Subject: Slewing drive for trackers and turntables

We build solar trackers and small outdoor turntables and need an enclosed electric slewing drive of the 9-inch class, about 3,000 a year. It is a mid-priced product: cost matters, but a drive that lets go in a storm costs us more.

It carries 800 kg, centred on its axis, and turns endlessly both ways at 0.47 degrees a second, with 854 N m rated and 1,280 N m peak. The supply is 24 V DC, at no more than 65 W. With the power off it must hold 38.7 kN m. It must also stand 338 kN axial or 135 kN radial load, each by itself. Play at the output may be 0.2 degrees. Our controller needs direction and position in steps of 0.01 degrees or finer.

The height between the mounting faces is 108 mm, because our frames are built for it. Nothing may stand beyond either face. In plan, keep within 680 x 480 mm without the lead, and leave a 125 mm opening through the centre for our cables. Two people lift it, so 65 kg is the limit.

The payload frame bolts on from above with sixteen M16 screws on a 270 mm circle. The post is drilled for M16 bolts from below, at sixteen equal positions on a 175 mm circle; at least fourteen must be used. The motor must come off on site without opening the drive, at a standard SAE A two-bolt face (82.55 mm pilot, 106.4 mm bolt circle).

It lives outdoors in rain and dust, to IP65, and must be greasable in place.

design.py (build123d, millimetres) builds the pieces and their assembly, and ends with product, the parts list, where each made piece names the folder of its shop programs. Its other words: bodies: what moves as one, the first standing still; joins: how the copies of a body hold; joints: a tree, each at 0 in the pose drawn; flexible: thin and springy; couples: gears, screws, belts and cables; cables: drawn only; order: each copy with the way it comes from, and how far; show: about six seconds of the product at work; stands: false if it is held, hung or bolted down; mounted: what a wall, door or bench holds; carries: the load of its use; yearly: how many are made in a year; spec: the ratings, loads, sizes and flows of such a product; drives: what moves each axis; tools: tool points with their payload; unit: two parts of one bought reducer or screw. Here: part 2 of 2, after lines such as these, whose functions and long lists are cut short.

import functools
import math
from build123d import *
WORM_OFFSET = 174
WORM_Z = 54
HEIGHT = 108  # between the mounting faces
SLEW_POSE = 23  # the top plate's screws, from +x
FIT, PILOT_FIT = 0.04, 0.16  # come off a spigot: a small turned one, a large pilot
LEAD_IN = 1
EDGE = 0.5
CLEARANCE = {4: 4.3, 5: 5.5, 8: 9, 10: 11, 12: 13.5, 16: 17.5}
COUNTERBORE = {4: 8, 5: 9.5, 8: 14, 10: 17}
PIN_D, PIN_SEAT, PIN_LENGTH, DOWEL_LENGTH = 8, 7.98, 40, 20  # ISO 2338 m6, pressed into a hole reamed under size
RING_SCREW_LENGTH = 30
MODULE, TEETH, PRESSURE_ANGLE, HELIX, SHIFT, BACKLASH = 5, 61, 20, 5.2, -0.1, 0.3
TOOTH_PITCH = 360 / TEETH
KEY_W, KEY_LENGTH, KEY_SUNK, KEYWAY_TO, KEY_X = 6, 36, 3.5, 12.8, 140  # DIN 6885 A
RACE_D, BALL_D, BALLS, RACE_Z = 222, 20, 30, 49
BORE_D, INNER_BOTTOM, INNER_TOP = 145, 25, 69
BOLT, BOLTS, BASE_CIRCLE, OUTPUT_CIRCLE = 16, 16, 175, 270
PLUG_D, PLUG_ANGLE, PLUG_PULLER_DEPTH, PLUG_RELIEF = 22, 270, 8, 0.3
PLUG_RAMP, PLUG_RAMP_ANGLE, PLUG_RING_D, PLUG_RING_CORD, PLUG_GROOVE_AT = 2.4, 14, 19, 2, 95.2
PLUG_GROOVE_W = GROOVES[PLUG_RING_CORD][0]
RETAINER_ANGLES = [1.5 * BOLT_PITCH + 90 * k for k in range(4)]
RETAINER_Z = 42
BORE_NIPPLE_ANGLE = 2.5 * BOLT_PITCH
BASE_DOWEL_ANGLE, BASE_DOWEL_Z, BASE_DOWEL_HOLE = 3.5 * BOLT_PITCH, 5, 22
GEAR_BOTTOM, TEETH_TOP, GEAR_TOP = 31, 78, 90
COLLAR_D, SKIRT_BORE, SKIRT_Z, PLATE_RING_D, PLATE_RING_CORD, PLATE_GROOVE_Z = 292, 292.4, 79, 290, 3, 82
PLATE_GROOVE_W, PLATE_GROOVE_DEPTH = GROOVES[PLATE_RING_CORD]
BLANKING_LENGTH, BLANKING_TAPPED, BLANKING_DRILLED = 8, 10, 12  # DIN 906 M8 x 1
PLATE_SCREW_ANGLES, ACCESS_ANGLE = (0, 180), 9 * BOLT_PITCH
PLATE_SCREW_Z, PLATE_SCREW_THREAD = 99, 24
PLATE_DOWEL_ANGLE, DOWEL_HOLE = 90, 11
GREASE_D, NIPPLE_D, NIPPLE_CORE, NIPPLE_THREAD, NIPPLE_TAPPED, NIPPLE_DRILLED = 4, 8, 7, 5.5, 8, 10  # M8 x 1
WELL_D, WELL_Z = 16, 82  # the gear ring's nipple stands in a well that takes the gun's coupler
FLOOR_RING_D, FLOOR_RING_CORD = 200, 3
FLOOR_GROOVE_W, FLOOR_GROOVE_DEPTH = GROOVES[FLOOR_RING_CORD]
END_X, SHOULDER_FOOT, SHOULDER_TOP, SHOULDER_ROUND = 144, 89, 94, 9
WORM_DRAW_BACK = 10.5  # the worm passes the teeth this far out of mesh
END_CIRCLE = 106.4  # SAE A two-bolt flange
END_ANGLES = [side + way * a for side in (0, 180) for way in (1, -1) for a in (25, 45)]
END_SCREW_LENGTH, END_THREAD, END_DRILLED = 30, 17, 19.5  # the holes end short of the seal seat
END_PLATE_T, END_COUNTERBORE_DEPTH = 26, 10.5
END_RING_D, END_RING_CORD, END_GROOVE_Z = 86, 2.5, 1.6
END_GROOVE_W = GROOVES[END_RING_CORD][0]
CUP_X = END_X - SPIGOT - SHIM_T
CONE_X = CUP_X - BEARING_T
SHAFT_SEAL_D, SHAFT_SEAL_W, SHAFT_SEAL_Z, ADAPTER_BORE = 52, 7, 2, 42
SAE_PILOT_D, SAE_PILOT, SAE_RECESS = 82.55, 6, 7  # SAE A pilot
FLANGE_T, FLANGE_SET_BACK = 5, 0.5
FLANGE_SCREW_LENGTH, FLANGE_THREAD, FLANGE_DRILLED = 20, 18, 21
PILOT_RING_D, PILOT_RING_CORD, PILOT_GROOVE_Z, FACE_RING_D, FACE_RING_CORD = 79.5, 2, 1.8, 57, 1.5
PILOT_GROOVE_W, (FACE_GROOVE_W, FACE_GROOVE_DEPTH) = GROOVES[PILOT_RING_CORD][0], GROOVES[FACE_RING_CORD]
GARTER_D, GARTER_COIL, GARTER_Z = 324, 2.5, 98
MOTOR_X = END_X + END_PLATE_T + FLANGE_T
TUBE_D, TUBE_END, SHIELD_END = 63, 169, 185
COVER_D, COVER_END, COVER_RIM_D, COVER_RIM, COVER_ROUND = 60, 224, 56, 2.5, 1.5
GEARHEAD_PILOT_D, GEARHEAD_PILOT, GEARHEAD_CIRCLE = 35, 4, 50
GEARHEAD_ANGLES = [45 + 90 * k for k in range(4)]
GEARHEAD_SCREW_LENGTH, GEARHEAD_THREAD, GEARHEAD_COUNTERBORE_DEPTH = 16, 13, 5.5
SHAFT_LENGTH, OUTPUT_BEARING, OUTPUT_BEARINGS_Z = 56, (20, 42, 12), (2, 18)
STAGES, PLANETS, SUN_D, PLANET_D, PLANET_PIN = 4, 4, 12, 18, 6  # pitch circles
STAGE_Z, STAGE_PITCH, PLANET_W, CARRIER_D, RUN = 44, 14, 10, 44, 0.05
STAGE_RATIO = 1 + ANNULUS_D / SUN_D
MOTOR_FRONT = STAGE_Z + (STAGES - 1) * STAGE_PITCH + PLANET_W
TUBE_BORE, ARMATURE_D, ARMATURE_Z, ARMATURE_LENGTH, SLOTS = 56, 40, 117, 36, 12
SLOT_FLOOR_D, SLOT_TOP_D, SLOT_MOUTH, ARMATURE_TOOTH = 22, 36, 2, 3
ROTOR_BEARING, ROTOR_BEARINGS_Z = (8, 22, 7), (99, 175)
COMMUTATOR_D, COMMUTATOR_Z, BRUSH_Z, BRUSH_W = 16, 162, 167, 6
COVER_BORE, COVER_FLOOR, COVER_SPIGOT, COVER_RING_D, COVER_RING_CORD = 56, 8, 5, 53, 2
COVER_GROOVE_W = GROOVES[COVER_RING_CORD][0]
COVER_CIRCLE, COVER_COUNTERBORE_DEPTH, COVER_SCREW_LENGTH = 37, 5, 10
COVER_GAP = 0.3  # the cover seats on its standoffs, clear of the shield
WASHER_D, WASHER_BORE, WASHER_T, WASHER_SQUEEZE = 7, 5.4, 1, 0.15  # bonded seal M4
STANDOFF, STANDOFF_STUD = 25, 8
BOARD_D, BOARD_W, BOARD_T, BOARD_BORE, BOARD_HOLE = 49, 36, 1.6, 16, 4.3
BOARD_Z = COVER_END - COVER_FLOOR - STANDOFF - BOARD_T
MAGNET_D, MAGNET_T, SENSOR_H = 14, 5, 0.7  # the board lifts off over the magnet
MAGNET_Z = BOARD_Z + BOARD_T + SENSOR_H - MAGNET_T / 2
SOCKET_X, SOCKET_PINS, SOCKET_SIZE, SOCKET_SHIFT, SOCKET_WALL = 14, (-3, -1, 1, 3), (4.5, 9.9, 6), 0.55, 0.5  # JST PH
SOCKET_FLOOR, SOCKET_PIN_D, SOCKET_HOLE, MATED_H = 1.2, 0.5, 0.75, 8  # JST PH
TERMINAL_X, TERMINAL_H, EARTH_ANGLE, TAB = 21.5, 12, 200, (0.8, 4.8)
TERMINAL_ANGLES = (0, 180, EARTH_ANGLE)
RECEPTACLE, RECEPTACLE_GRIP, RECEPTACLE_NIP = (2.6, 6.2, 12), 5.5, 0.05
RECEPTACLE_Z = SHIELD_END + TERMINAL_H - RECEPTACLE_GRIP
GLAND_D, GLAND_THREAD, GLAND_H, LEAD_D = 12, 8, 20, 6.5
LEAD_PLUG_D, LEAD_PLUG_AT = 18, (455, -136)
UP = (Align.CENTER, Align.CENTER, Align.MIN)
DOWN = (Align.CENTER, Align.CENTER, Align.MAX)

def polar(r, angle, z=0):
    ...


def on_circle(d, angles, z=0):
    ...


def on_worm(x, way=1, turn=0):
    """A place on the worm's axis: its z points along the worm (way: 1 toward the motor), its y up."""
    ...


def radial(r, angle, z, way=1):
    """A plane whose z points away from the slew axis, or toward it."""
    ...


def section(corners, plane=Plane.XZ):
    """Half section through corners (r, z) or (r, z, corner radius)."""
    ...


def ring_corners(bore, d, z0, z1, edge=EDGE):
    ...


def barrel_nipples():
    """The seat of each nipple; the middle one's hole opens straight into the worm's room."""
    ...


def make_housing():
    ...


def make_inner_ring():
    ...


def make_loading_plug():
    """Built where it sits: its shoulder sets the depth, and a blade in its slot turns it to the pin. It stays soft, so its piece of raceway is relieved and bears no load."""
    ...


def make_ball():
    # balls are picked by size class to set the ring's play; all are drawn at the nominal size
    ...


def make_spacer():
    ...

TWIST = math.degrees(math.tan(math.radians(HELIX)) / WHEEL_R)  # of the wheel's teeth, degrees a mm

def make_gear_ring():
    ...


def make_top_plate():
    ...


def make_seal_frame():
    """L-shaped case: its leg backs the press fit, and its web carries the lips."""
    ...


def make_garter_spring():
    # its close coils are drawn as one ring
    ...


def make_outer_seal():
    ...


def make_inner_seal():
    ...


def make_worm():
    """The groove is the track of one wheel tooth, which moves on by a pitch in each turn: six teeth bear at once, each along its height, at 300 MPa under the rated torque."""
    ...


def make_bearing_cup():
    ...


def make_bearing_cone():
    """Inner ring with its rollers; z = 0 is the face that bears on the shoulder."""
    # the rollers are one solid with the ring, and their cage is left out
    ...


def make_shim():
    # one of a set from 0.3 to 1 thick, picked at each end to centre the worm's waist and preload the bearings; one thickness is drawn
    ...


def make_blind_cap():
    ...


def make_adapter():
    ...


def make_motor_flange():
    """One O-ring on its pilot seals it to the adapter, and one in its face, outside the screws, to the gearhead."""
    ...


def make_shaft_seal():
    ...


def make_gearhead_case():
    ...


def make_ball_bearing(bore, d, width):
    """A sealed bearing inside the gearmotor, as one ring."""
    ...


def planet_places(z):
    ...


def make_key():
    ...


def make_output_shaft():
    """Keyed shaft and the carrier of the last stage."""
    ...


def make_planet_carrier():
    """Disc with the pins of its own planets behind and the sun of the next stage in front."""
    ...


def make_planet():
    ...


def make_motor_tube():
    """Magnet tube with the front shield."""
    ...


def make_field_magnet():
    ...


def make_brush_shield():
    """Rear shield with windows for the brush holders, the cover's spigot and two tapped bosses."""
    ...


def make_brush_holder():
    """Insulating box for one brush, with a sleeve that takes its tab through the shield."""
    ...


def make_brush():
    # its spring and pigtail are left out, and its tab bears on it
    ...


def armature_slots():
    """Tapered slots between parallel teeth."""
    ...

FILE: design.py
def make_armature():
    """Shaft with the first sun and the slotted laminations."""
    r, front, back = ROTOR_BEARING[0] / 2, ROTOR_BEARINGS_Z[0] + ROTOR_BEARING[2] + RUN, ROTOR_BEARINGS_Z[1] - RUN
    sun, end = MOTOR_FRONT - PLANET_W + RUN, MAGNET_Z + MAGNET_T
    with BuildPart() as armature:
        with BuildSketch(Plane.XY.offset(ARMATURE_Z)):
            Circle(ARMATURE_D / 2)
            with PolarLocations(SLOT_TOP_D / 2, SLOTS):
                Rectangle(ARMATURE_D - SLOT_TOP_D + 1, SLOT_MOUTH, mode=Mode.SUBTRACT)
        extrude(amount=ARMATURE_LENGTH)
        extrude(armature_slots(), ARMATURE_LENGTH, mode=Mode.SUBTRACT)
        revolve(section([(0, sun), (SUN_D / 2 - RUN, sun), (SUN_D / 2 - RUN, MOTOR_FRONT), (r, MOTOR_FRONT), (r, front), (r + 1.5, front), (r + 1.5, back), (r, back), (r, end - EDGE), (r - EDGE, end), (0, end)]), Axis.Z)
    return armature.part


def make_winding():
    """Coils in the slots, their heads, and the commutator."""
    hub, head, end = ROTOR_BEARING[0] / 2 + 1.5, ARMATURE_D / 2 - 1.5, ARMATURE_Z + ARMATURE_LENGTH
    with BuildPart() as winding:
        extrude(armature_slots(), ARMATURE_LENGTH)
        revolve(section([(hub, ARMATURE_Z), (head, ARMATURE_Z), (head, ARMATURE_Z - 7, 5), (hub, ARMATURE_Z - 7)]), Axis.Z)
        revolve(section([(hub, end), (head, end), (head, end + 7, 5), (COMMUTATOR_D / 2, COMMUTATOR_Z), (COMMUTATOR_D / 2, BRUSH_Z + BRUSH_W), (hub, BRUSH_Z + BRUSH_W)]), Axis.Z)
    return winding.part


def make_terminal(root=0):
    """Tab 4.8 x 0.8 to DIN 46244; a motor tab's root reaches through the shield to its brush."""
    with BuildPart() as tab:
        with Locations((0, 0, -root)):
            Box(*TAB, root + TERMINAL_H, align=UP)
    return tab.part


def make_receptacle():
    # sprung brass contact and its sleeve as one block
    with BuildPart() as receptacle:
        Box(*RECEPTACLE, align=UP)
        Box(TAB[0] - RECEPTACLE_NIP, TAB[1], RECEPTACLE_GRIP, align=UP, mode=Mode.SUBTRACT)
    return receptacle.part


# ---------------------------------------------------------------- sensor and lead
def make_hall_board():
    with BuildPart() as board:
        with BuildSketch():
            Circle(BOARD_D / 2)
            Rectangle(BOARD_W, 2 * BOARD_D, mode=Mode.INTERSECT)
            Circle(BOARD_BORE / 2, mode=Mode.SUBTRACT)
            with Locations(on_circle(COVER_CIRCLE, (90, 270))):
                Circle(BOARD_HOLE / 2, mode=Mode.SUBTRACT)
            with Locations([(SOCKET_X, y) for y in SOCKET_PINS]):
                Circle(SOCKET_HOLE / 2, mode=Mode.SUBTRACT)
        extrude(amount=BOARD_T)
    return board.part


def make_board_socket():
    """Shrouded header with a slot for the plug's key; its pins stand on x = 0."""
    w, length, h = SOCKET_SIZE
    with BuildPart() as socket:
        with Locations((SOCKET_SHIFT, 0, 0)):
            Box(w, length, h, align=UP)
        with Locations((SOCKET_SHIFT, 0, SOCKET_FLOOR)):
            Box(w - 2 * SOCKET_WALL, length - 2 * SOCKET_WALL, h, align=UP, mode=Mode.SUBTRACT)
            with Locations((-w / 2, 0)):
                Box(w, length / 2, h, align=UP, mode=Mode.SUBTRACT)
        with Locations([(0, y, -2 * BOARD_T) for y in SOCKET_PINS]):
            Cylinder(SOCKET_PIN_D / 2, 2 * BOARD_T + h - LEAD_IN, align=UP)
    return socket.part


def make_sensor_plug():
    w, length, h = SOCKET_SIZE
    with BuildPart() as plug:
        with Locations((SOCKET_SHIFT, 0, SOCKET_FLOOR)):
            Box(w - 2 * SOCKET_WALL, length - 2 * SOCKET_WALL, MATED_H - SOCKET_FLOOR, align=UP)
            with Locations((-SOCKET_WALL, 0)):
                Box(w - 2 * SOCKET_WALL, length / 2 - SOCKET_WALL, MATED_H - SOCKET_FLOOR, align=UP)
        with Locations([(0, y, h) for y in SOCKET_PINS]):
            Cylinder(SOCKET_PIN_D / 2, h, align=DOWN, mode=Mode.SUBTRACT)
    return plug.part


def make_sensor_magnet():
    with BuildPart() as magnet:
        revolve(section(ring_corners(ROTOR_BEARING[0] + FIT, MAGNET_D, 0, MAGNET_T, 0.3)), Axis.Z)
    return magnet.part


def make_standoff():
    with BuildPart() as standoff:
        with BuildSketch():
            RegularPolygon(7 / 2, 6, major_radius=False)
        extrude(amount=STANDOFF)
        Cylinder(4 / 2, STANDOFF_STUD, align=DOWN)
        with Locations((0, 0, STANDOFF)):
            Cylinder(4 / 2, COVER_SCREW_LENGTH, align=DOWN, mode=Mode.SUBTRACT)
    return standoff.part


def make_rear_cover():
    r, bore, mouth, face, floor = COVER_D / 2, COVER_BORE / 2, SHIELD_END + COVER_GAP, COVER_END, COVER_END - COVER_FLOOR
    with BuildPart() as cover:
        revolve(section([(bore + EDGE, mouth), (r, mouth), (r, face + COVER_RIM, COVER_ROUND), (COVER_RIM_D / 2, face + COVER_RIM), (COVER_RIM_D / 2, face),
                         (GLAND_D / 2, face), (GLAND_D / 2, floor), (bore, floor), (bore, mouth + EDGE)]), Axis.Z)
        with Locations(on_circle(COVER_CIRCLE, (90, 270), face)):
            CounterBoreHole(CLEARANCE[4] / 2, COUNTERBORE[4] / 2, COVER_COUNTERBORE_DEPTH)
    return cover.part


def make_sealing_washer():
    """Steel ring of a bonded seal: the screw clamps through it."""
    with BuildPart() as washer:
        Cylinder(WASHER_D / 2, WASHER_T, align=UP)
        Hole(WASHER_BORE / 2)
    return washer.part


def make_washer_lip():
    with BuildPart() as lip:
        revolve(section(ring_corners(4 - WASHER_SQUEEZE, WASHER_BORE, -WASHER_SQUEEZE, WASHER_T + WASHER_SQUEEZE, 0.1)), Axis.Z)
    return lip.part


def make_gland():
    with BuildPart() as gland:
        revolve(section([(0, -GLAND_THREAD), (GLAND_D / 2, -GLAND_THREAD), (GLAND_D / 2, GLAND_H - 2), (GLAND_D / 2 - 1.5, GLAND_H), (0, GLAND_H)]), Axis.Z)
        for z, height in ((0, 4), (GLAND_H - 8, 6)):
            with BuildSketch(Plane.XY.offset(z)):
                RegularPolygon(14 / 2, 6, major_radius=False)
            extrude(amount=height)
        Hole(LEAD_D / 2)
    return gland.part


def make_lead_plug():
    """Seven-pin round plug with its key; the lead enters at z = 0."""
    r = LEAD_PLUG_D / 2
    with BuildPart() as plug:
        revolve(section([(0, 6), (LEAD_D / 2, 6), (LEAD_D / 2, 0), (r - 4, 0), (r - 1.5, 12), (r - 1.5, 30), (r, 30), (r, 42), (r - 2.5, 42), (r - 2.5, 34), (0, 34)]), Axis.Z)
        with Locations((0, 0, 34)):
            with Locations((0, 0), *on_circle(8, range(0, 360, 60))):
                Cylinder(0.5, 6, align=UP)
            with Locations((0, r - 2.5)):
                Box(1.5, 2, 8, align=UP)
    return plug.part


# ---------------------------------------------------------------- standard parts
SOCKET_SCREWS = {4: (7, 3), 5: (8.5, 4), 8: (13, 6), 10: (16, 8), 12: (18, 10)}  # ISO 4762: head, key


def make_screw(d, length):
    head, key = SOCKET_SCREWS[d]
    tip = min(0.6, 0.12 * d)
    with BuildPart() as screw:
        revolve(section([(0, -length), (d / 2 - tip, -length), (d / 2, tip - length), (d / 2, 0), (head / 2, 0), (head / 2, 0.9 * d), (head / 2 - 0.09 * d, d), (0, d)]), Axis.Z)
        with BuildSketch(Plane.XY.offset(d)):
            RegularPolygon(key / 2, 6, major_radius=False)
        extrude(amount=-0.55 * d, mode=Mode.SUBTRACT)
    return screw.part


def make_pin(length):
    with BuildPart() as pin:
        Cylinder(PIN_D / 2, length, align=UP)
        chamfer(pin.edges().filter_by(GeomType.CIRCLE), PIN_D / 10)
    return pin.part


def make_o_ring(bore, cord):
    with BuildPart() as ring:
        Torus((bore + cord) / 2, cord / 2)
    return ring.part


def make_nipple():
    """DIN 71412 A, M8 x 1."""
    with BuildPart() as nipple:
        revolve(section([(0, -NIPPLE_THREAD), (NIPPLE_D / 2 - EDGE, -NIPPLE_THREAD), (NIPPLE_D / 2, EDGE - NIPPLE_THREAD), (NIPPLE_D / 2, 3.5), (2.4, 5.5), (3.35, 7.5, 1.5), (2, 10.5), (0, 10.5)]), Axis.Z)
        with BuildSketch():
            RegularPolygon(9 / 2, 6, major_radius=False)
        extrude(amount=3.5)
        Hole(1)
    return nipple.part


def make_blanking_plug():
    """DIN 906, M8 x 1."""
    with BuildPart() as plug:
        Cylinder(NIPPLE_D / 2, BLANKING_LENGTH, align=UP)
        with BuildSketch():
            RegularPolygon(4 / 2, 6, major_radius=False)
        extrude(amount=BLANKING_LENGTH / 2, mode=Mode.SUBTRACT)
    return plug.part


def make_flush_nipple():
    """DIN 3405 A, M8 x 1."""
    with BuildPart() as nipple:
        with BuildSketch():
            RegularPolygon(9 / 2, 6, major_radius=False)
        extrude(amount=2.5)
        Cylinder(NIPPLE_D / 2, NIPPLE_THREAD, align=DOWN)
        with Locations((0, 0, 2.5)):
            CounterSinkHole(1, 3, counter_sink_angle=90)
    return nipple.part


# ---------------------------------------------------------------- assembly
# The worm is turned so that its groove takes the nearest tooth of the wheel.
WORM_POSE = -TEETH * ((SLEW_POSE + TWIST * (WORM_Z - GEAR_BOTTOM) + 90) % TOOTH_PITCH)
BALL_PITCH = 360 / BALLS
SPACER_R = RACE_D / 2 * math.cos(math.radians(BALL_PITCH / 2))
BALL_ANGLES = [PLUG_ANGLE + k * BALL_PITCH for k in range(BALLS)]
RING, MOTOR, OUTPUT = Rot(Z=SLEW_POSE), on_worm(MOTOR_X), on_worm(MOTOR_X, turn=WORM_POSE)
ENDS = (on_worm(-END_X, -1), on_worm(END_X))

if __name__ == "__main__":
    ball, spacer, cup, cone, nipple = make_ball(), make_spacer(), make_bearing_cup(), make_bearing_cone(), make_nipple()
    ring_screw, end_screw, flange_screw = make_screw(8, RING_SCREW_LENGTH), make_screw(10, END_SCREW_LENGTH), make_screw(10, FLANGE_SCREW_LENGTH)
    gearhead_screw, cover_screw, pin, end_ring = make_screw(5, GEARHEAD_SCREW_LENGTH), make_screw(4, COVER_SCREW_LENGTH), make_pin(PIN_LENGTH), make_o_ring(END_RING_D, END_RING_CORD)
    output_bearing, rotor_bearing, carrier, planet = make_ball_bearing(*OUTPUT_BEARING), make_ball_bearing(*ROTOR_BEARING), make_planet_carrier(), make_planet()
    field_magnet, brush, terminal, standoff, washer = make_field_magnet(), make_brush(), make_terminal(), make_standoff(), make_sealing_washer()
    washer_lip, receptacle, blanking_plug, shim = make_washer_lip(), make_receptacle(), make_blanking_plug(), make_shim()
    brush_holder, motor_terminal = make_brush_holder(), make_terminal(SHIELD_END - BRUSH_Z - BRUSH_W / 2)
    assembly = Compound(children=[
        make_housing(),  # Housing-1
        make_inner_ring(),  # Inner ring-1
        make_loading_plug(),  # Loading plug-1
        Location(radial(PLUG_GROOVE_AT + PLUG_GROOVE_W / 2, PLUG_ANGLE, RACE_Z)) * make_o_ring(PLUG_RING_D, PLUG_RING_CORD),  # Plug O-ring-1
        Pos(polar(BASE_CIRCLE / 2, PLUG_ANGLE, INNER_TOP - PIN_LENGTH)) * pin,  # Pin-1
        Pos(polar(BASE_CIRCLE / 2, BASE_DOWEL_ANGLE, BASE_DOWEL_Z)) * pin,  # Pin-2
        *[Pos(p) * ball for p in on_circle(RACE_D, BALL_ANGLES, RACE_Z)],  # Ball
        *[Rot(Z=a + BALL_PITCH / 2) * Pos(SPACER_R, 0, RACE_Z) * Rot(X=90) * spacer for a in BALL_ANGLES],  # Spacer
        RING * make_gear_ring(),  # Gear ring-1
        RING * make_top_plate(),  # Top plate-1
        Pos(Z=PLATE_GROOVE_Z + PLATE_GROOVE_W / 2) * make_o_ring(PLATE_RING_D, PLATE_RING_CORD),  # Plate O-ring-1
        *[RING * Pos(p) * blanking_plug for p in on_circle(OUTPUT_CIRCLE, PLATE_SCREW_ANGLES, GEAR_BOTTOM)],  # Blanking plug
        RING * Pos(polar(OUTPUT_CIRCLE / 2, PLATE_DOWEL_ANGLE, GEAR_TOP - DOWEL_LENGTH / 2)) * make_pin(DOWEL_LENGTH),  # Dowel-1
        *[RING * Pos(p) * ring_screw for p in on_circle(OUTPUT_CIRCLE, PLATE_SCREW_ANGLES, PLATE_SCREW_Z)],  # Plate screw
        *[Pos(p) * ring_screw for p in on_circle(BASE_CIRCLE, RETAINER_ANGLES, RETAINER_Z)],  # Retaining screw
        make_outer_seal(),  # Outer seal-1
        make_seal_frame(),  # Seal frame-1
        make_garter_spring(),  # Garter spring-1
        make_inner_seal(),  # Inner seal-1
        Pos(Z=INNER_BOTTOM - FLOOR_GROOVE_DEPTH / 2) * make_o_ring(FLOOR_RING_D, FLOOR_RING_CORD),  # Floor O-ring-1
        on_worm(0, turn=WORM_POSE) * make_worm(),  # Worm-1
        *[on_worm(way * CONE_X, way) * cone for way in (-1, 1)],  # Bearing cone
        *[on_worm(way * CONE_X, way) * cup for way in (-1, 1)],  # Bearing cup
        *[on_worm(way * CUP_X, way) * shim for way in (-1, 1)],  # Shim
        ENDS[0] * make_blind_cap(),  # Blind cap-1
        ENDS[1] * make_adapter(),  # Adapter-1
        *[end * Pos(Z=-END_GROOVE_Z - END_GROOVE_W / 2) * end_ring for end in ENDS],  # End O-ring
        *[end * Pos(p) * end_screw for end in ENDS for p in on_circle(END_CIRCLE, END_ANGLES, END_PLATE_T - END_COUNTERBORE_DEPTH)],  # End screw
        on_worm(END_X + SHAFT_SEAL_Z) * make_shaft_seal(),  # Shaft seal-1
        *[place * nipple for place in barrel_nipples()],  # Grease nipple
        RING * Pos(polar(OUTPUT_CIRCLE / 2, ACCESS_ANGLE, WELL_Z)) * nipple,  # Grease nipple-4
        Location(radial(BORE_D / 2 - 0.15, BORE_NIPPLE_ANGLE, RACE_Z, -1)) * make_flush_nipple(),  # Flush nipple-1
        on_worm(END_X + END_PLATE_T) * make_motor_flange(),  # Motor flange-1
        on_worm(END_X + END_PLATE_T - PILOT_GROOVE_Z - PILOT_GROOVE_W / 2) * make_o_ring(PILOT_RING_D, PILOT_RING_CORD),  # Pilot O-ring-1
        on_worm(MOTOR_X - FACE_GROOVE_DEPTH / 2) * make_o_ring(FACE_RING_D, FACE_RING_CORD),  # Gearhead O-ring-1
        *[MOTOR * Pos(p) * flange_screw for p in on_circle(END_CIRCLE, (0, 180))],  # Flange screw
        *[MOTOR * Pos(p) * Rot(X=180) * gearhead_screw for p in on_circle(GEARHEAD_CIRCLE, GEARHEAD_ANGLES, GEARHEAD_COUNTERBORE_DEPTH - FLANGE_T - SAE_PILOT)],  # Gearhead screw
        MOTOR * make_gearhead_case(),  # Gearhead case-1
        *[MOTOR * Pos(Z=z) * output_bearing for z in OUTPUT_BEARINGS_Z],  # Gearhead bearing
        OUTPUT * make_output_shaft(),  # Output shaft-1
        OUTPUT * make_key(),  # Key-1
        *[OUTPUT * Pos(Z=STAGE_Z + k * STAGE_PITCH) * carrier for k in range(1, STAGES)],  # Planet carrier
        *[OUTPUT * Pos(p) * planet for k in range(STAGES) for p in planet_places(STAGE_Z + k * STAGE_PITCH)],  # Planet
        MOTOR * make_motor_tube(),  # Motor tube-1
        *[MOTOR * Rot(Z=a) * field_magnet for a in (20, 200)],  # Field magnet
        *[MOTOR * Pos(Z=z) * rotor_bearing for z in ROTOR_BEARINGS_Z],  # Motor bearing
        MOTOR * make_armature(),  # Armature-1
        MOTOR * make_winding(),  # Winding-1
        MOTOR * make_brush_shield(),  # Brush shield-1
        *[MOTOR * Rot(Z=a) * brush_holder for a in (0, 180)],  # Brush holder
        *[MOTOR * Rot(Z=a) * Pos(Z=BRUSH_Z) * brush for a in (0, 180)],  # Brush
        *[MOTOR * Rot(Z=a) * Pos(TERMINAL_X, 0, SHIELD_END) * motor_terminal for a in (0, 180)],  # Motor terminal
        MOTOR * Rot(Z=EARTH_ANGLE) * Pos(TERMINAL_X, 0, SHIELD_END) * terminal,  # Earth terminal-1
        *[MOTOR * Rot(Z=a) * Pos(TERMINAL_X, 0, RECEPTACLE_Z) * receptacle for a in TERMINAL_ANGLES],  # Receptacle
        MOTOR * Pos(Z=BOARD_Z) * make_hall_board(),  # Hall board-1
        MOTOR * Pos(SOCKET_X, 0, BOARD_Z + BOARD_T) * make_board_socket(),  # Board socket-1
        MOTOR * Pos(SOCKET_X, 0, BOARD_Z + BOARD_T) * make_sensor_plug(),  # Sensor plug-1
        MOTOR * Pos(Z=MAGNET_Z) * make_sensor_magnet(),  # Sensor magnet-1
        *[MOTOR * Pos(p) * standoff for p in on_circle(COVER_CIRCLE, (90, 270), BOARD_Z + BOARD_T)],  # Standoff
        MOTOR * Pos(Z=SHIELD_END + 1 + COVER_GROOVE_W / 2) * make_o_ring(COVER_RING_D, COVER_RING_CORD),  # Cover O-ring-1
        MOTOR * make_rear_cover(),  # Rear cover-1
        *[MOTOR * Pos(p) * washer for p in on_circle(COVER_CIRCLE, (90, 270), COVER_END - COVER_COUNTERBORE_DEPTH)],  # Sealing washer
        *[MOTOR * Pos(p) * washer_lip for p in on_circle(COVER_CIRCLE, (90, 270), COVER_END - COVER_COUNTERBORE_DEPTH)],  # Washer lip
        *[MOTOR * Pos(p) * cover_screw for p in on_circle(COVER_CIRCLE, (90, 270), COVER_END - COVER_COUNTERBORE_DEPTH + WASHER_T)],  # Cover screw
        MOTOR * Pos(Z=COVER_END) * make_gland(),  # Cable gland-1
        Location(Plane((*LEAD_PLUG_AT, LEAD_PLUG_D / 2), z_dir=(-1, 0, 0))) * make_lead_plug(),  # Lead plug-1
    ])


# ---------------------------------------------------------------- product
def copies(name, last, first=1):
    return [f"{name}-{k}" for k in range(first, last + 1)]


def thread(d, pitch, z0, z1, male=False, at=(0, 0)):
    return {"male": male, "d": d, "pitch": pitch, "from": [*at[:2], z0], "to": [*at[:2], z1]}


def gearmotor(finish, grams, material="steel", **more):
    return {"bought": "planetary gearmotor, brushed DC 24 V 45 W 3000 rpm, four-stage reducer 625:1, 60 N m", "finish": finish, "material": material, "grams": grams, **more}


def in_motor(x, y, z):
    return list((MOTOR * Pos(x, y, z)).position)


def core(finish, d, x, y, z):
    """One core of the lead, from the end of its sheath to a terminal."""
    return {"d": d, "finish": finish, "through": [["housing", in_motor(x / 12, y / 12, COVER_END - COVER_FLOOR), [-1, 0, 0]], ["housing", in_motor(x, y, z), [-1, 0, 0]]]}


def worm_hinge(name, x):
    return {"name": name, "type": "hinge", "on": "housing", "moves": name, "at": [x, -WORM_OFFSET, WORM_Z], "axis": [1, 0, 0]}


def put(names, way, travel, **more):
    return {"put": [names] if isinstance(names, str) else names, "from": list(way), "travel": travel, **more}


def load_ball(name, angle, **more):
    """In through the loading hole, then round the raceway to its place."""
    turn = (PLUG_ANGLE - angle + 180) % 360 - 180
    return put(name, polar(-1, PLUG_ANGLE), 60, **({"turn": {"at": [0, 0, RACE_Z], "axis": [0, 0, 1], "angle": turn}} if turn else {}), **more)


ROLLING = [(f"{name}-{k + 1}", a + ahead) for k, a in enumerate(BALL_ANGLES) for name, ahead in (("Ball", 0), ("Spacer", BALL_PITCH / 2))]
# The row has 9 mm of slack in all; it is pushed together to both sides of the loading hole for the last ball.
LAST_GAP = 2.2
PUSHED = {name: list(Vector(polar(SPACER_R, a + way * LAST_GAP)) - Vector(polar(SPACER_R, a))) for (name, a), way in ((ROLLING[1], 1), (ROLLING[-1], -1))}
GEARMOTOR = ["Gearhead case-1", *copies("Gearhead bearing", 2), "Output shaft-1", *copies("Planet carrier", STAGES - 1), *copies("Planet", STAGES * PLANETS), "Motor tube-1", *copies("Field magnet", 2),
             *copies("Motor bearing", 2), "Armature-1", "Winding-1", "Brush shield-1", *copies("Brush holder", 2), *copies("Brush", 2), *copies("Motor terminal", 2), "Earth terminal-1"]
GREY, X, Z, BACK = "#c3c9ca paint", (1, 0, 0), (0, 0, 1), (-1, 0, 0)
TAPER_BEARING = "tapered roller bearing 32308 B, 40 x 90 x 35.25"
BONDED_SEAL = "bonded seal M4, self-centring, stainless steel and NBR"
TRAIN = [("worm", "Output shaft-1"), *[(f"carrier {k}", f"Planet carrier-{k}") for k in range(1, STAGES)], ("rotor", "Armature-1")]

product = {
    "name": "Enclosed worm slewing drive, 9 inch, with 24 V gearmotor",
    "yearly": 3000,
    "pieces": {
        "Housing": {"folder": "housing", "material": "ductile iron", "finish": GREY},
        "Inner ring": {"folder": "inner_ring", "material": "alloy steel 42CrMo4", "finish": "blackened steel"},
        "Loading plug": {"folder": "loading_plug", "material": "alloy steel 42CrMo4", "finish": "blackened steel"},
        "Gear ring": {"folder": "gear_ring", "material": "alloy steel 42CrMo4", "finish": "blackened steel"},
        "Top plate": {"folder": "top_plate", "material": "steel C45", "finish": GREY},
        "Spacer": {"folder": "spacer", "material": "acetal (POM)", "finish": "white plastic"},
        "Outer seal": {"folder": "outer_seal", "material": "rubber NBR", "finish": "black rubber"},
        "Seal frame": {"folder": "seal_frame", "material": "steel DC01", "finish": "blackened steel"},
        "Inner seal": {"folder": "inner_seal", "material": "rubber NBR", "finish": "black rubber"},
        "Worm": {"folder": "worm", "material": "alloy steel 42CrMo4", "finish": "steel"},
        "Shim": {"folder": "shim", "material": "steel DC01", "finish": "steel"},
        "Blind cap": {"folder": "blind_cap", "material": "steel C45", "finish": GREY},
        "Adapter": {"folder": "adapter", "material": "steel C45", "finish": GREY},
        "Motor flange": {"folder": "motor_flange", "material": "steel C45", "finish": GREY},
        "Rear cover": {"folder": "rear_cover", "material": "aluminium 6061-T6", "finish": "black paint"},
        "Hall board": {"folder": "hall_board", "material": "FR4", "finish": "green"},
        "Ball": {"bought": f"BALL {BALL_D}"},
        "Pin": {"bought": f"ISO2338 {PIN_D}x{PIN_LENGTH}", "finish": "blackened steel"},
        "Dowel": {"bought": f"ISO2338 {PIN_D}x{DOWEL_LENGTH}"},
        "Plate screw": {"bought": f"ISO4762 M8x{RING_SCREW_LENGTH}", "finish": "zinc steel"},
        "Retaining screw": {"bought": f"ISO4762 M8x{RING_SCREW_LENGTH}", "finish": "blackened steel"},
        "End screw": {"bought": f"ISO4762 M10x{END_SCREW_LENGTH}", "finish": "zinc steel"},  # class 10.9, tightened to 65 N m
        "Flange screw": {"bought": f"ISO4762 M10x{FLANGE_SCREW_LENGTH}", "finish": "zinc steel"},
        "Gearhead screw": {"bought": f"ISO4762 M5x{GEARHEAD_SCREW_LENGTH}", "finish": "zinc steel"},
        "Cover screw": {"bought": f"ISO4762 M4x{COVER_SCREW_LENGTH}", "finish": "blackened steel"},
        "Floor O-ring": {"bought": f"ORING {FLOOR_RING_D}x{FLOOR_RING_CORD}"},
        "Plate O-ring": {"bought": f"ORING {PLATE_RING_D}x{PLATE_RING_CORD}"},
        "Plug O-ring": {"bought": f"ORING {PLUG_RING_D}x{PLUG_RING_CORD}"},
        "End O-ring": {"bought": f"ORING {END_RING_D}x{END_RING_CORD}"},
        "Pilot O-ring": {"bought": f"ORING {PILOT_RING_D}x{PILOT_RING_CORD}"},
        "Gearhead O-ring": {"bought": f"ORING {FACE_RING_D}x{FACE_RING_CORD}"},
        "Cover O-ring": {"bought": f"ORING {COVER_RING_D}x{COVER_RING_CORD}"},
        "Bearing cone": {"bought": TAPER_BEARING, "finish": "steel", "material": "bearing steel", "grams": 660},
        "Bearing cup": {"bought": TAPER_BEARING, "finish": "steel", "material": "bearing steel", "grams": 440},
        "Shaft seal": {"bought": "radial shaft seal DIN 3760 AS 35 x 52 x 7, NBR", "finish": "black rubber", "material": "rubber NBR", "grams": 14},
        "Garter spring": {"bought": f"garter spring, wire 0.4, coil {GARTER_COIL}, free ring 305, fitted {GARTER_D}", "finish": "stainless steel", "material": "stainless spring steel 301", "grams": 16, "flexible": True},
        "Grease nipple": {"bought": "grease nipple DIN 71412 A M8x1", "finish": "stainless steel", "material": "stainless steel", "grams": 5, "threads": [thread(NIPPLE_D, 1, 0, -NIPPLE_THREAD, True)]},
        "Flush nipple": {"bought": "flush grease nipple DIN 3405 A M8x1", "finish": "stainless steel", "material": "stainless steel", "grams": 3, "threads": [thread(NIPPLE_D, 1, 0, -NIPPLE_THREAD, True)]},
        "Blanking plug": {"bought": "taper screw plug DIN 906 M8x1", "finish": "zinc steel", "material": "steel", "grams": 2.5, "threads": [thread(NIPPLE_D, 1, 0, BLANKING_LENGTH, True)]},
        "Key": {"bought": f"parallel key DIN 6885 A {KEY_W}x{KEY_W}x{KEY_LENGTH}", "finish": "steel", "material": "steel", "grams": 10},
        "Gearhead case": gearmotor("black paint", 1090, threads=[thread(5, 0.8, 0, GEARHEAD_THREAD, at=p) for p in on_circle(GEARHEAD_CIRCLE, GEARHEAD_ANGLES)]),
        "Gearhead bearing": gearmotor("steel", 69),
        "Output shaft": gearmotor("steel", 365),
        "Planet carrier": gearmotor("steel", 65),
        "Planet": gearmotor("steel", 17),
        "Motor tube": gearmotor("black paint", 470),
        "Field magnet": gearmotor("dark grey", 85, "ferrite"),
        "Motor bearing": gearmotor("steel", 12),
        "Armature": gearmotor("steel", 290),
        "Winding": gearmotor("copper", 150, "copper"),
        "Brush shield": gearmotor("black paint", 120, "aluminium", threads=[thread(4, 0.7, BOARD_Z, BOARD_Z - STANDOFF_STUD - 1, at=p) for p in on_circle(COVER_CIRCLE, (90, 270))]),
        "Brush holder": gearmotor("black plastic", 1.6, "PA6-GF30"),
        "Brush": gearmotor("dark grey", 2, "carbon"),
        "Motor terminal": gearmotor("brass", 0.9, "brass"),
        "Earth terminal": gearmotor("brass", 0.4, "brass"),
        "Sensor magnet": {"bought": "ring magnet 14 x 8 x 5, plastic-bonded ferrite, four poles on its rim", "finish": "dark grey plastic", "material": "PA6", "grams": 1.9},  # ferrite powder in PA6
        "Board socket": {"bought": "socket JST B4B-PH-K, four pins, 2 A", "finish": "white plastic", "material": "PA6", "grams": 0.2},
        "Sensor plug": {"bought": "keyed plug JST PHR-4 with crimped contacts, 2 A", "finish": "white plastic", "material": "PA6", "grams": 0.2},
        "Standoff": {"bought": f"hexagon standoff M4 x {STANDOFF}, male-female", "finish": "brass", "material": "brass", "grams": 8,
                     "threads": [thread(4, 0.7, 0, -STANDOFF_STUD, True), thread(4, 0.7, STANDOFF, STANDOFF - COVER_SCREW_LENGTH)]},
        "Receptacle": {"bought": "sleeved push-on receptacle 4.8 x 0.8, DIN 46247, 10 A", "finish": "red plastic", "material": "brass", "grams": 0.5},
        "Sealing washer": {"bought": BONDED_SEAL, "finish": "stainless steel", "material": "stainless steel", "grams": 0.12},
        "Washer lip": {"bought": BONDED_SEAL, "finish": "black rubber", "material": "rubber NBR", "grams": 0.02},
        "Cable gland": {"bought": "cable gland M12x1.5, IP68, for 3 to 6.5 mm", "finish": "nickel", "material": "brass", "grams": 14, "threads": [thread(GLAND_D, 1.5, 0, -GLAND_THREAD, True)]},
        "Lead plug": {"bought": "seven-pin round plug, keyed, IP67, 5 A a pin", "finish": "black plastic", "material": "PA6", "grams": 15},
    },
    "bodies": {
        "housing": ["Housing-1"],
        "ring": ["Gear ring-1", "Top plate-1", "Plate O-ring-1", "Dowel-1", *copies("Plate screw", 2), *copies("Blanking plug", 2), "Grease nipple-4"],
        "worm": ["Worm-1", *copies("Bearing cone", 2), "Key-1", "Output shaft-1", *copies("Planet", PLANETS)],
        **{f"carrier {k}": [f"Planet carrier-{k}", *copies("Planet", (k + 1) * PLANETS, k * PLANETS + 1)] for k in range(1, STAGES)},
        "rotor": ["Armature-1", "Winding-1", "Sensor magnet-1"],
    },
    # Screws and standoffs are set with medium threadlocker, and nipples and blanking plugs with thread sealant; they count as plain threads
    "joins": [
        ["Pin-1", "Inner ring-1", "press"], ["Pin-2", "Housing-1", "press"], ["Dowel-1", "Gear ring-1", "press"],
        ["Outer seal-1", "Seal frame-1", "overmould"], ["Outer seal-1", "Housing-1", "press"], ["Inner seal-1", "Inner ring-1", "snap"], ["Shaft seal-1", "Adapter-1", "press"],
        ["Garter spring-1", "Outer seal-1", "snap"],
        ["Bearing cone-1", "Worm-1", "press"], ["Bearing cone-2", "Worm-1", "press"], ["Sensor magnet-1", "Armature-1", "glue"],
        ["Board socket-1", "Hall board-1", "solder"],
        # these are held by their sprung contacts, and pull off by hand
        ["Sensor plug-1", "Board socket-1", "press"], ["Receptacle-1", "Motor terminal-1", "press"], ["Receptacle-2", "Motor terminal-2", "press"], ["Receptacle-3", "Earth terminal-1", "press"],
    ],
    "joints": [
        {"name": "slew", "type": "hinge", "on": "housing", "moves": "ring", "at": [0, 0, RACE_Z], "axis": [0, 0, 1]},
        worm_hinge("worm", 0),
        *[worm_hinge(f"carrier {k}", MOTOR_X + STAGE_Z + k * STAGE_PITCH) for k in range(1, STAGES)],
        worm_hinge("rotor", MOTOR_X + ARMATURE_Z + ARMATURE_LENGTH / 2),
    ],
    "couples": [
        {"follows": "worm", "drive": "slew", "ratio": -TEETH, "between": ["Worm-1", "Gear ring-1"]},
        *[{"follows": fast, "drive": slow, "ratio": STAGE_RATIO, "between": [sun, f"Planet-{k * PLANETS + 1}"], "unit": True} for k, ((slow, _), (fast, sun)) in enumerate(zip(TRAIN, TRAIN[1:]))],
    ],
    # 3000 rpm / 625 / 61 gives 0.47 degrees a second. The worm's lead angle is 5.5 degrees, and it locks itself at rest above a friction of 0.09: there is no brake.
    "drives": [{"joint": "slew", "by": ["Motor tube-1", "Armature-1"], "rated": 854, "peak": 1280, "speed": 0.47, "brake": False}],
    "tools": [{"on": "Top plate-1", "at": [0, 0, HEIGHT], "payload_kg": 800}],

    # Motor rail: 24 V DC from the H-bridge of the outside controller, whose fuse and stop button cut it. It draws 1.6 A at the rated torque,
    #   and is limited to 2.7 A, also at the start and in a stall: that is 59 N m on the 60 N m gearhead and 80 MPa on the key;
    #   pins 1 and 2 of the plug, red and black cores of 0.75 mm2 to the brush terminals. Swapping them reverses the drive.
    # Sensor rail: 5 V DC, 12 mA, from the controller; pins 3 and 4, and channels A and B on pins 5 and 6, four cores of 0.14 mm2 to J1 of the Hall board.
    # Earth: pin 7, green and yellow core to its own tab on the brush shield.
    "cables": [
        {"d": LEAD_D, "finish": "black rubber", "through": [
            ["housing", in_motor(0, 0, COVER_END - COVER_FLOOR), X], ["housing", in_motor(0, 0, COVER_END + GLAND_H + 4), X],
            ["housing", [452, -175, 47], [0.9, 0, -0.45]], ["housing", [482, -158, 19], [0.1, 0.8, -0.6]], ["housing", [*LEAD_PLUG_AT, LEAD_PLUG_D / 2], BACK]]},
        *[core(f"{colour} plastic", 1.7, *polar(TERMINAL_X, a, RECEPTACLE_Z + RECEPTACLE[2])) for colour, a in zip(("red", "black", "green"), TERMINAL_ANGLES)],
        *[core(f"{colour} plastic", 1, SOCKET_X, y, BOARD_Z + BOARD_T + MATED_H) for colour, y in zip(("brown", "blue", "yellow", "white"), SOCKET_PINS)],
    ],
    "order": [
        put("Housing-1", Z, 10),
        put("Pin-2", Z, 120),
        put("Floor O-ring-1", Z, 100),
        {"group": "slewing ring", "steps": [
            put("Inner ring-1", Z, 10),
            put("Gear ring-1", Z, 60),
            put(copies("Blanking plug", 2), (0, 0, -1), 20),
            *[load_ball(name, a) for name, a in sorted(ROLLING[1:], key=lambda item: abs(item[1] - PLUG_ANGLE - 180))],
            load_ball(*ROLLING[0], aside=PUSHED),
            {"group": "plug", "steps": [put("Loading plug-1", Z, 10), put("Plug O-ring-1", polar(1, PLUG_ANGLE), 30)]},
            put("@plug", polar(-1, PLUG_ANGLE), 60),
            put("Pin-1", Z, 60),
            put("Flush nipple-1", polar(-1, BORE_NIPPLE_ANGLE), 20),
            put("Inner seal-1", Z, 30),
            put(["Dowel-1", "Grease nipple-4"], Z, 30)]},
        put("@slewing ring", Z, 90),
        put(copies("Retaining screw", 4), Z, 110),
        {"put": ["Worm-1"], "path": [[0, -WORM_DRAW_BACK, 0], [320, 0, 0]]},
        put(["Bearing cone-1", "Bearing cup-1"], BACK, 50),
        put(["Bearing cone-2", "Bearing cup-2"], X, 70),
        put("Shim-1", BACK, 30),
        {"group": "cap", "steps": [put("Blind cap-1", X, 10), put("End O-ring-1", X, 20)]},
        put("@cap", BACK, 40),
        put(copies("End screw", 8), BACK, 60),
        put("Shim-2", X, 40),
        {"group": "adapter", "steps": [put("Adapter-1", X, 10), put("End O-ring-2", BACK, 20), put("Shaft seal-1", X, 40)]},
        put("@adapter", X, 40),
        put(copies("End screw", 16, 9), X, 60),
        {"group": "top plate", "steps": [put("Top plate-1", Z, 10), put("Plate O-ring-1", (0, 0, -1), 20)]},
        put("@top plate", Z, 50),
        put(copies("Plate screw", 2), Z, 60),
        # the rubber is moulded round the frame, not put on it
        {"group": "outer seal", "steps": [put("Seal frame-1", Z, 10), put("Outer seal-1", Z, 20), put("Garter spring-1", (0, 0, -1), 20)]},
        put("@outer seal", Z, 30),
        {"group": "gearmotor", "steps": [
            put(GEARMOTOR, X, 10),
            {"group": "board", "steps": [put("Hall board-1", X, 10), put("Board socket-1", X, 15)]},
            put("@board", X, 30),
            put(copies("Standoff", 2), X, 30),
            put("Sensor magnet-1", X, 40),
            # these are crimped to the lead's cores, and cover and gland then slide on along the lead, which has no step of its own
            put(["Sensor plug-1", *copies("Receptacle", 3)], X, 30),
            put("Cover O-ring-1", X, 50),
            put("Rear cover-1", X, 60),
            put([*copies("Sealing washer", 2), *copies("Washer lip", 2)], X, 30),
            put(copies("Cover screw", 2), X, 30),
            put("Cable gland-1", X, 30),
            {"group": "flange", "steps": [put("Motor flange-1", X, 10), put("Pilot O-ring-1", BACK, 20), put("Gearhead O-ring-1", X, 20)]},
            put("@flange", BACK, 80),
            put(copies("Gearhead screw", 4), BACK, 80),
            put("Key-1", (0, *polar(1, WORM_POSE)[:2]), 20)]},
        put("@gearmotor", X, 80),
        put(copies("Flange screw", 2), X, 40),
        put(copies("Grease nipple", 3), (0, -1, 0), 20),
        put("Lead plug-1", Z, 30),  # wired to the lead's free end
    ],
    "show": [{"move": {"slew": 120}, "seconds": 2}, {"move": {"slew": -120}, "seconds": 3}, {"move": {"slew": 0}, "seconds": 1.5}],
    "carries": [{"on": ["Top plate-1"], "newtons": 7850}],
    "stands": False,
    "mounted": ["Housing-1"],
    "spec": {
        "grams": 52500, "volts": 24, "watts": 65, "ip": 65, "size": [None, None, HEIGHT],
        "mates": [["Top plate-1", f"PCD {OUTPUT_CIRCLE}"], ["Gear ring-1", f"M{BOLT}"], ["Housing-1", f"PCD {BASE_CIRCLE}"], ["Inner ring-1", f"M{BOLT}"]],
        "work": [{"drive": "worm", "by": "motor", "out": "slew", "travel": 360, "newtons": 854000, "rated": 59000}],
        "loads": [{"joint": "slew", "newton_metres": 38700}, {"on": "Top plate-1", "newtons": 338000, "way": [0, 0, -1], "at": [0, 0, HEIGHT]},
                  {"on": "Top plate-1", "newtons": 135000, "way": [1, 0, 0], "at": [0, 0, HEIGHT]}],
    },
}
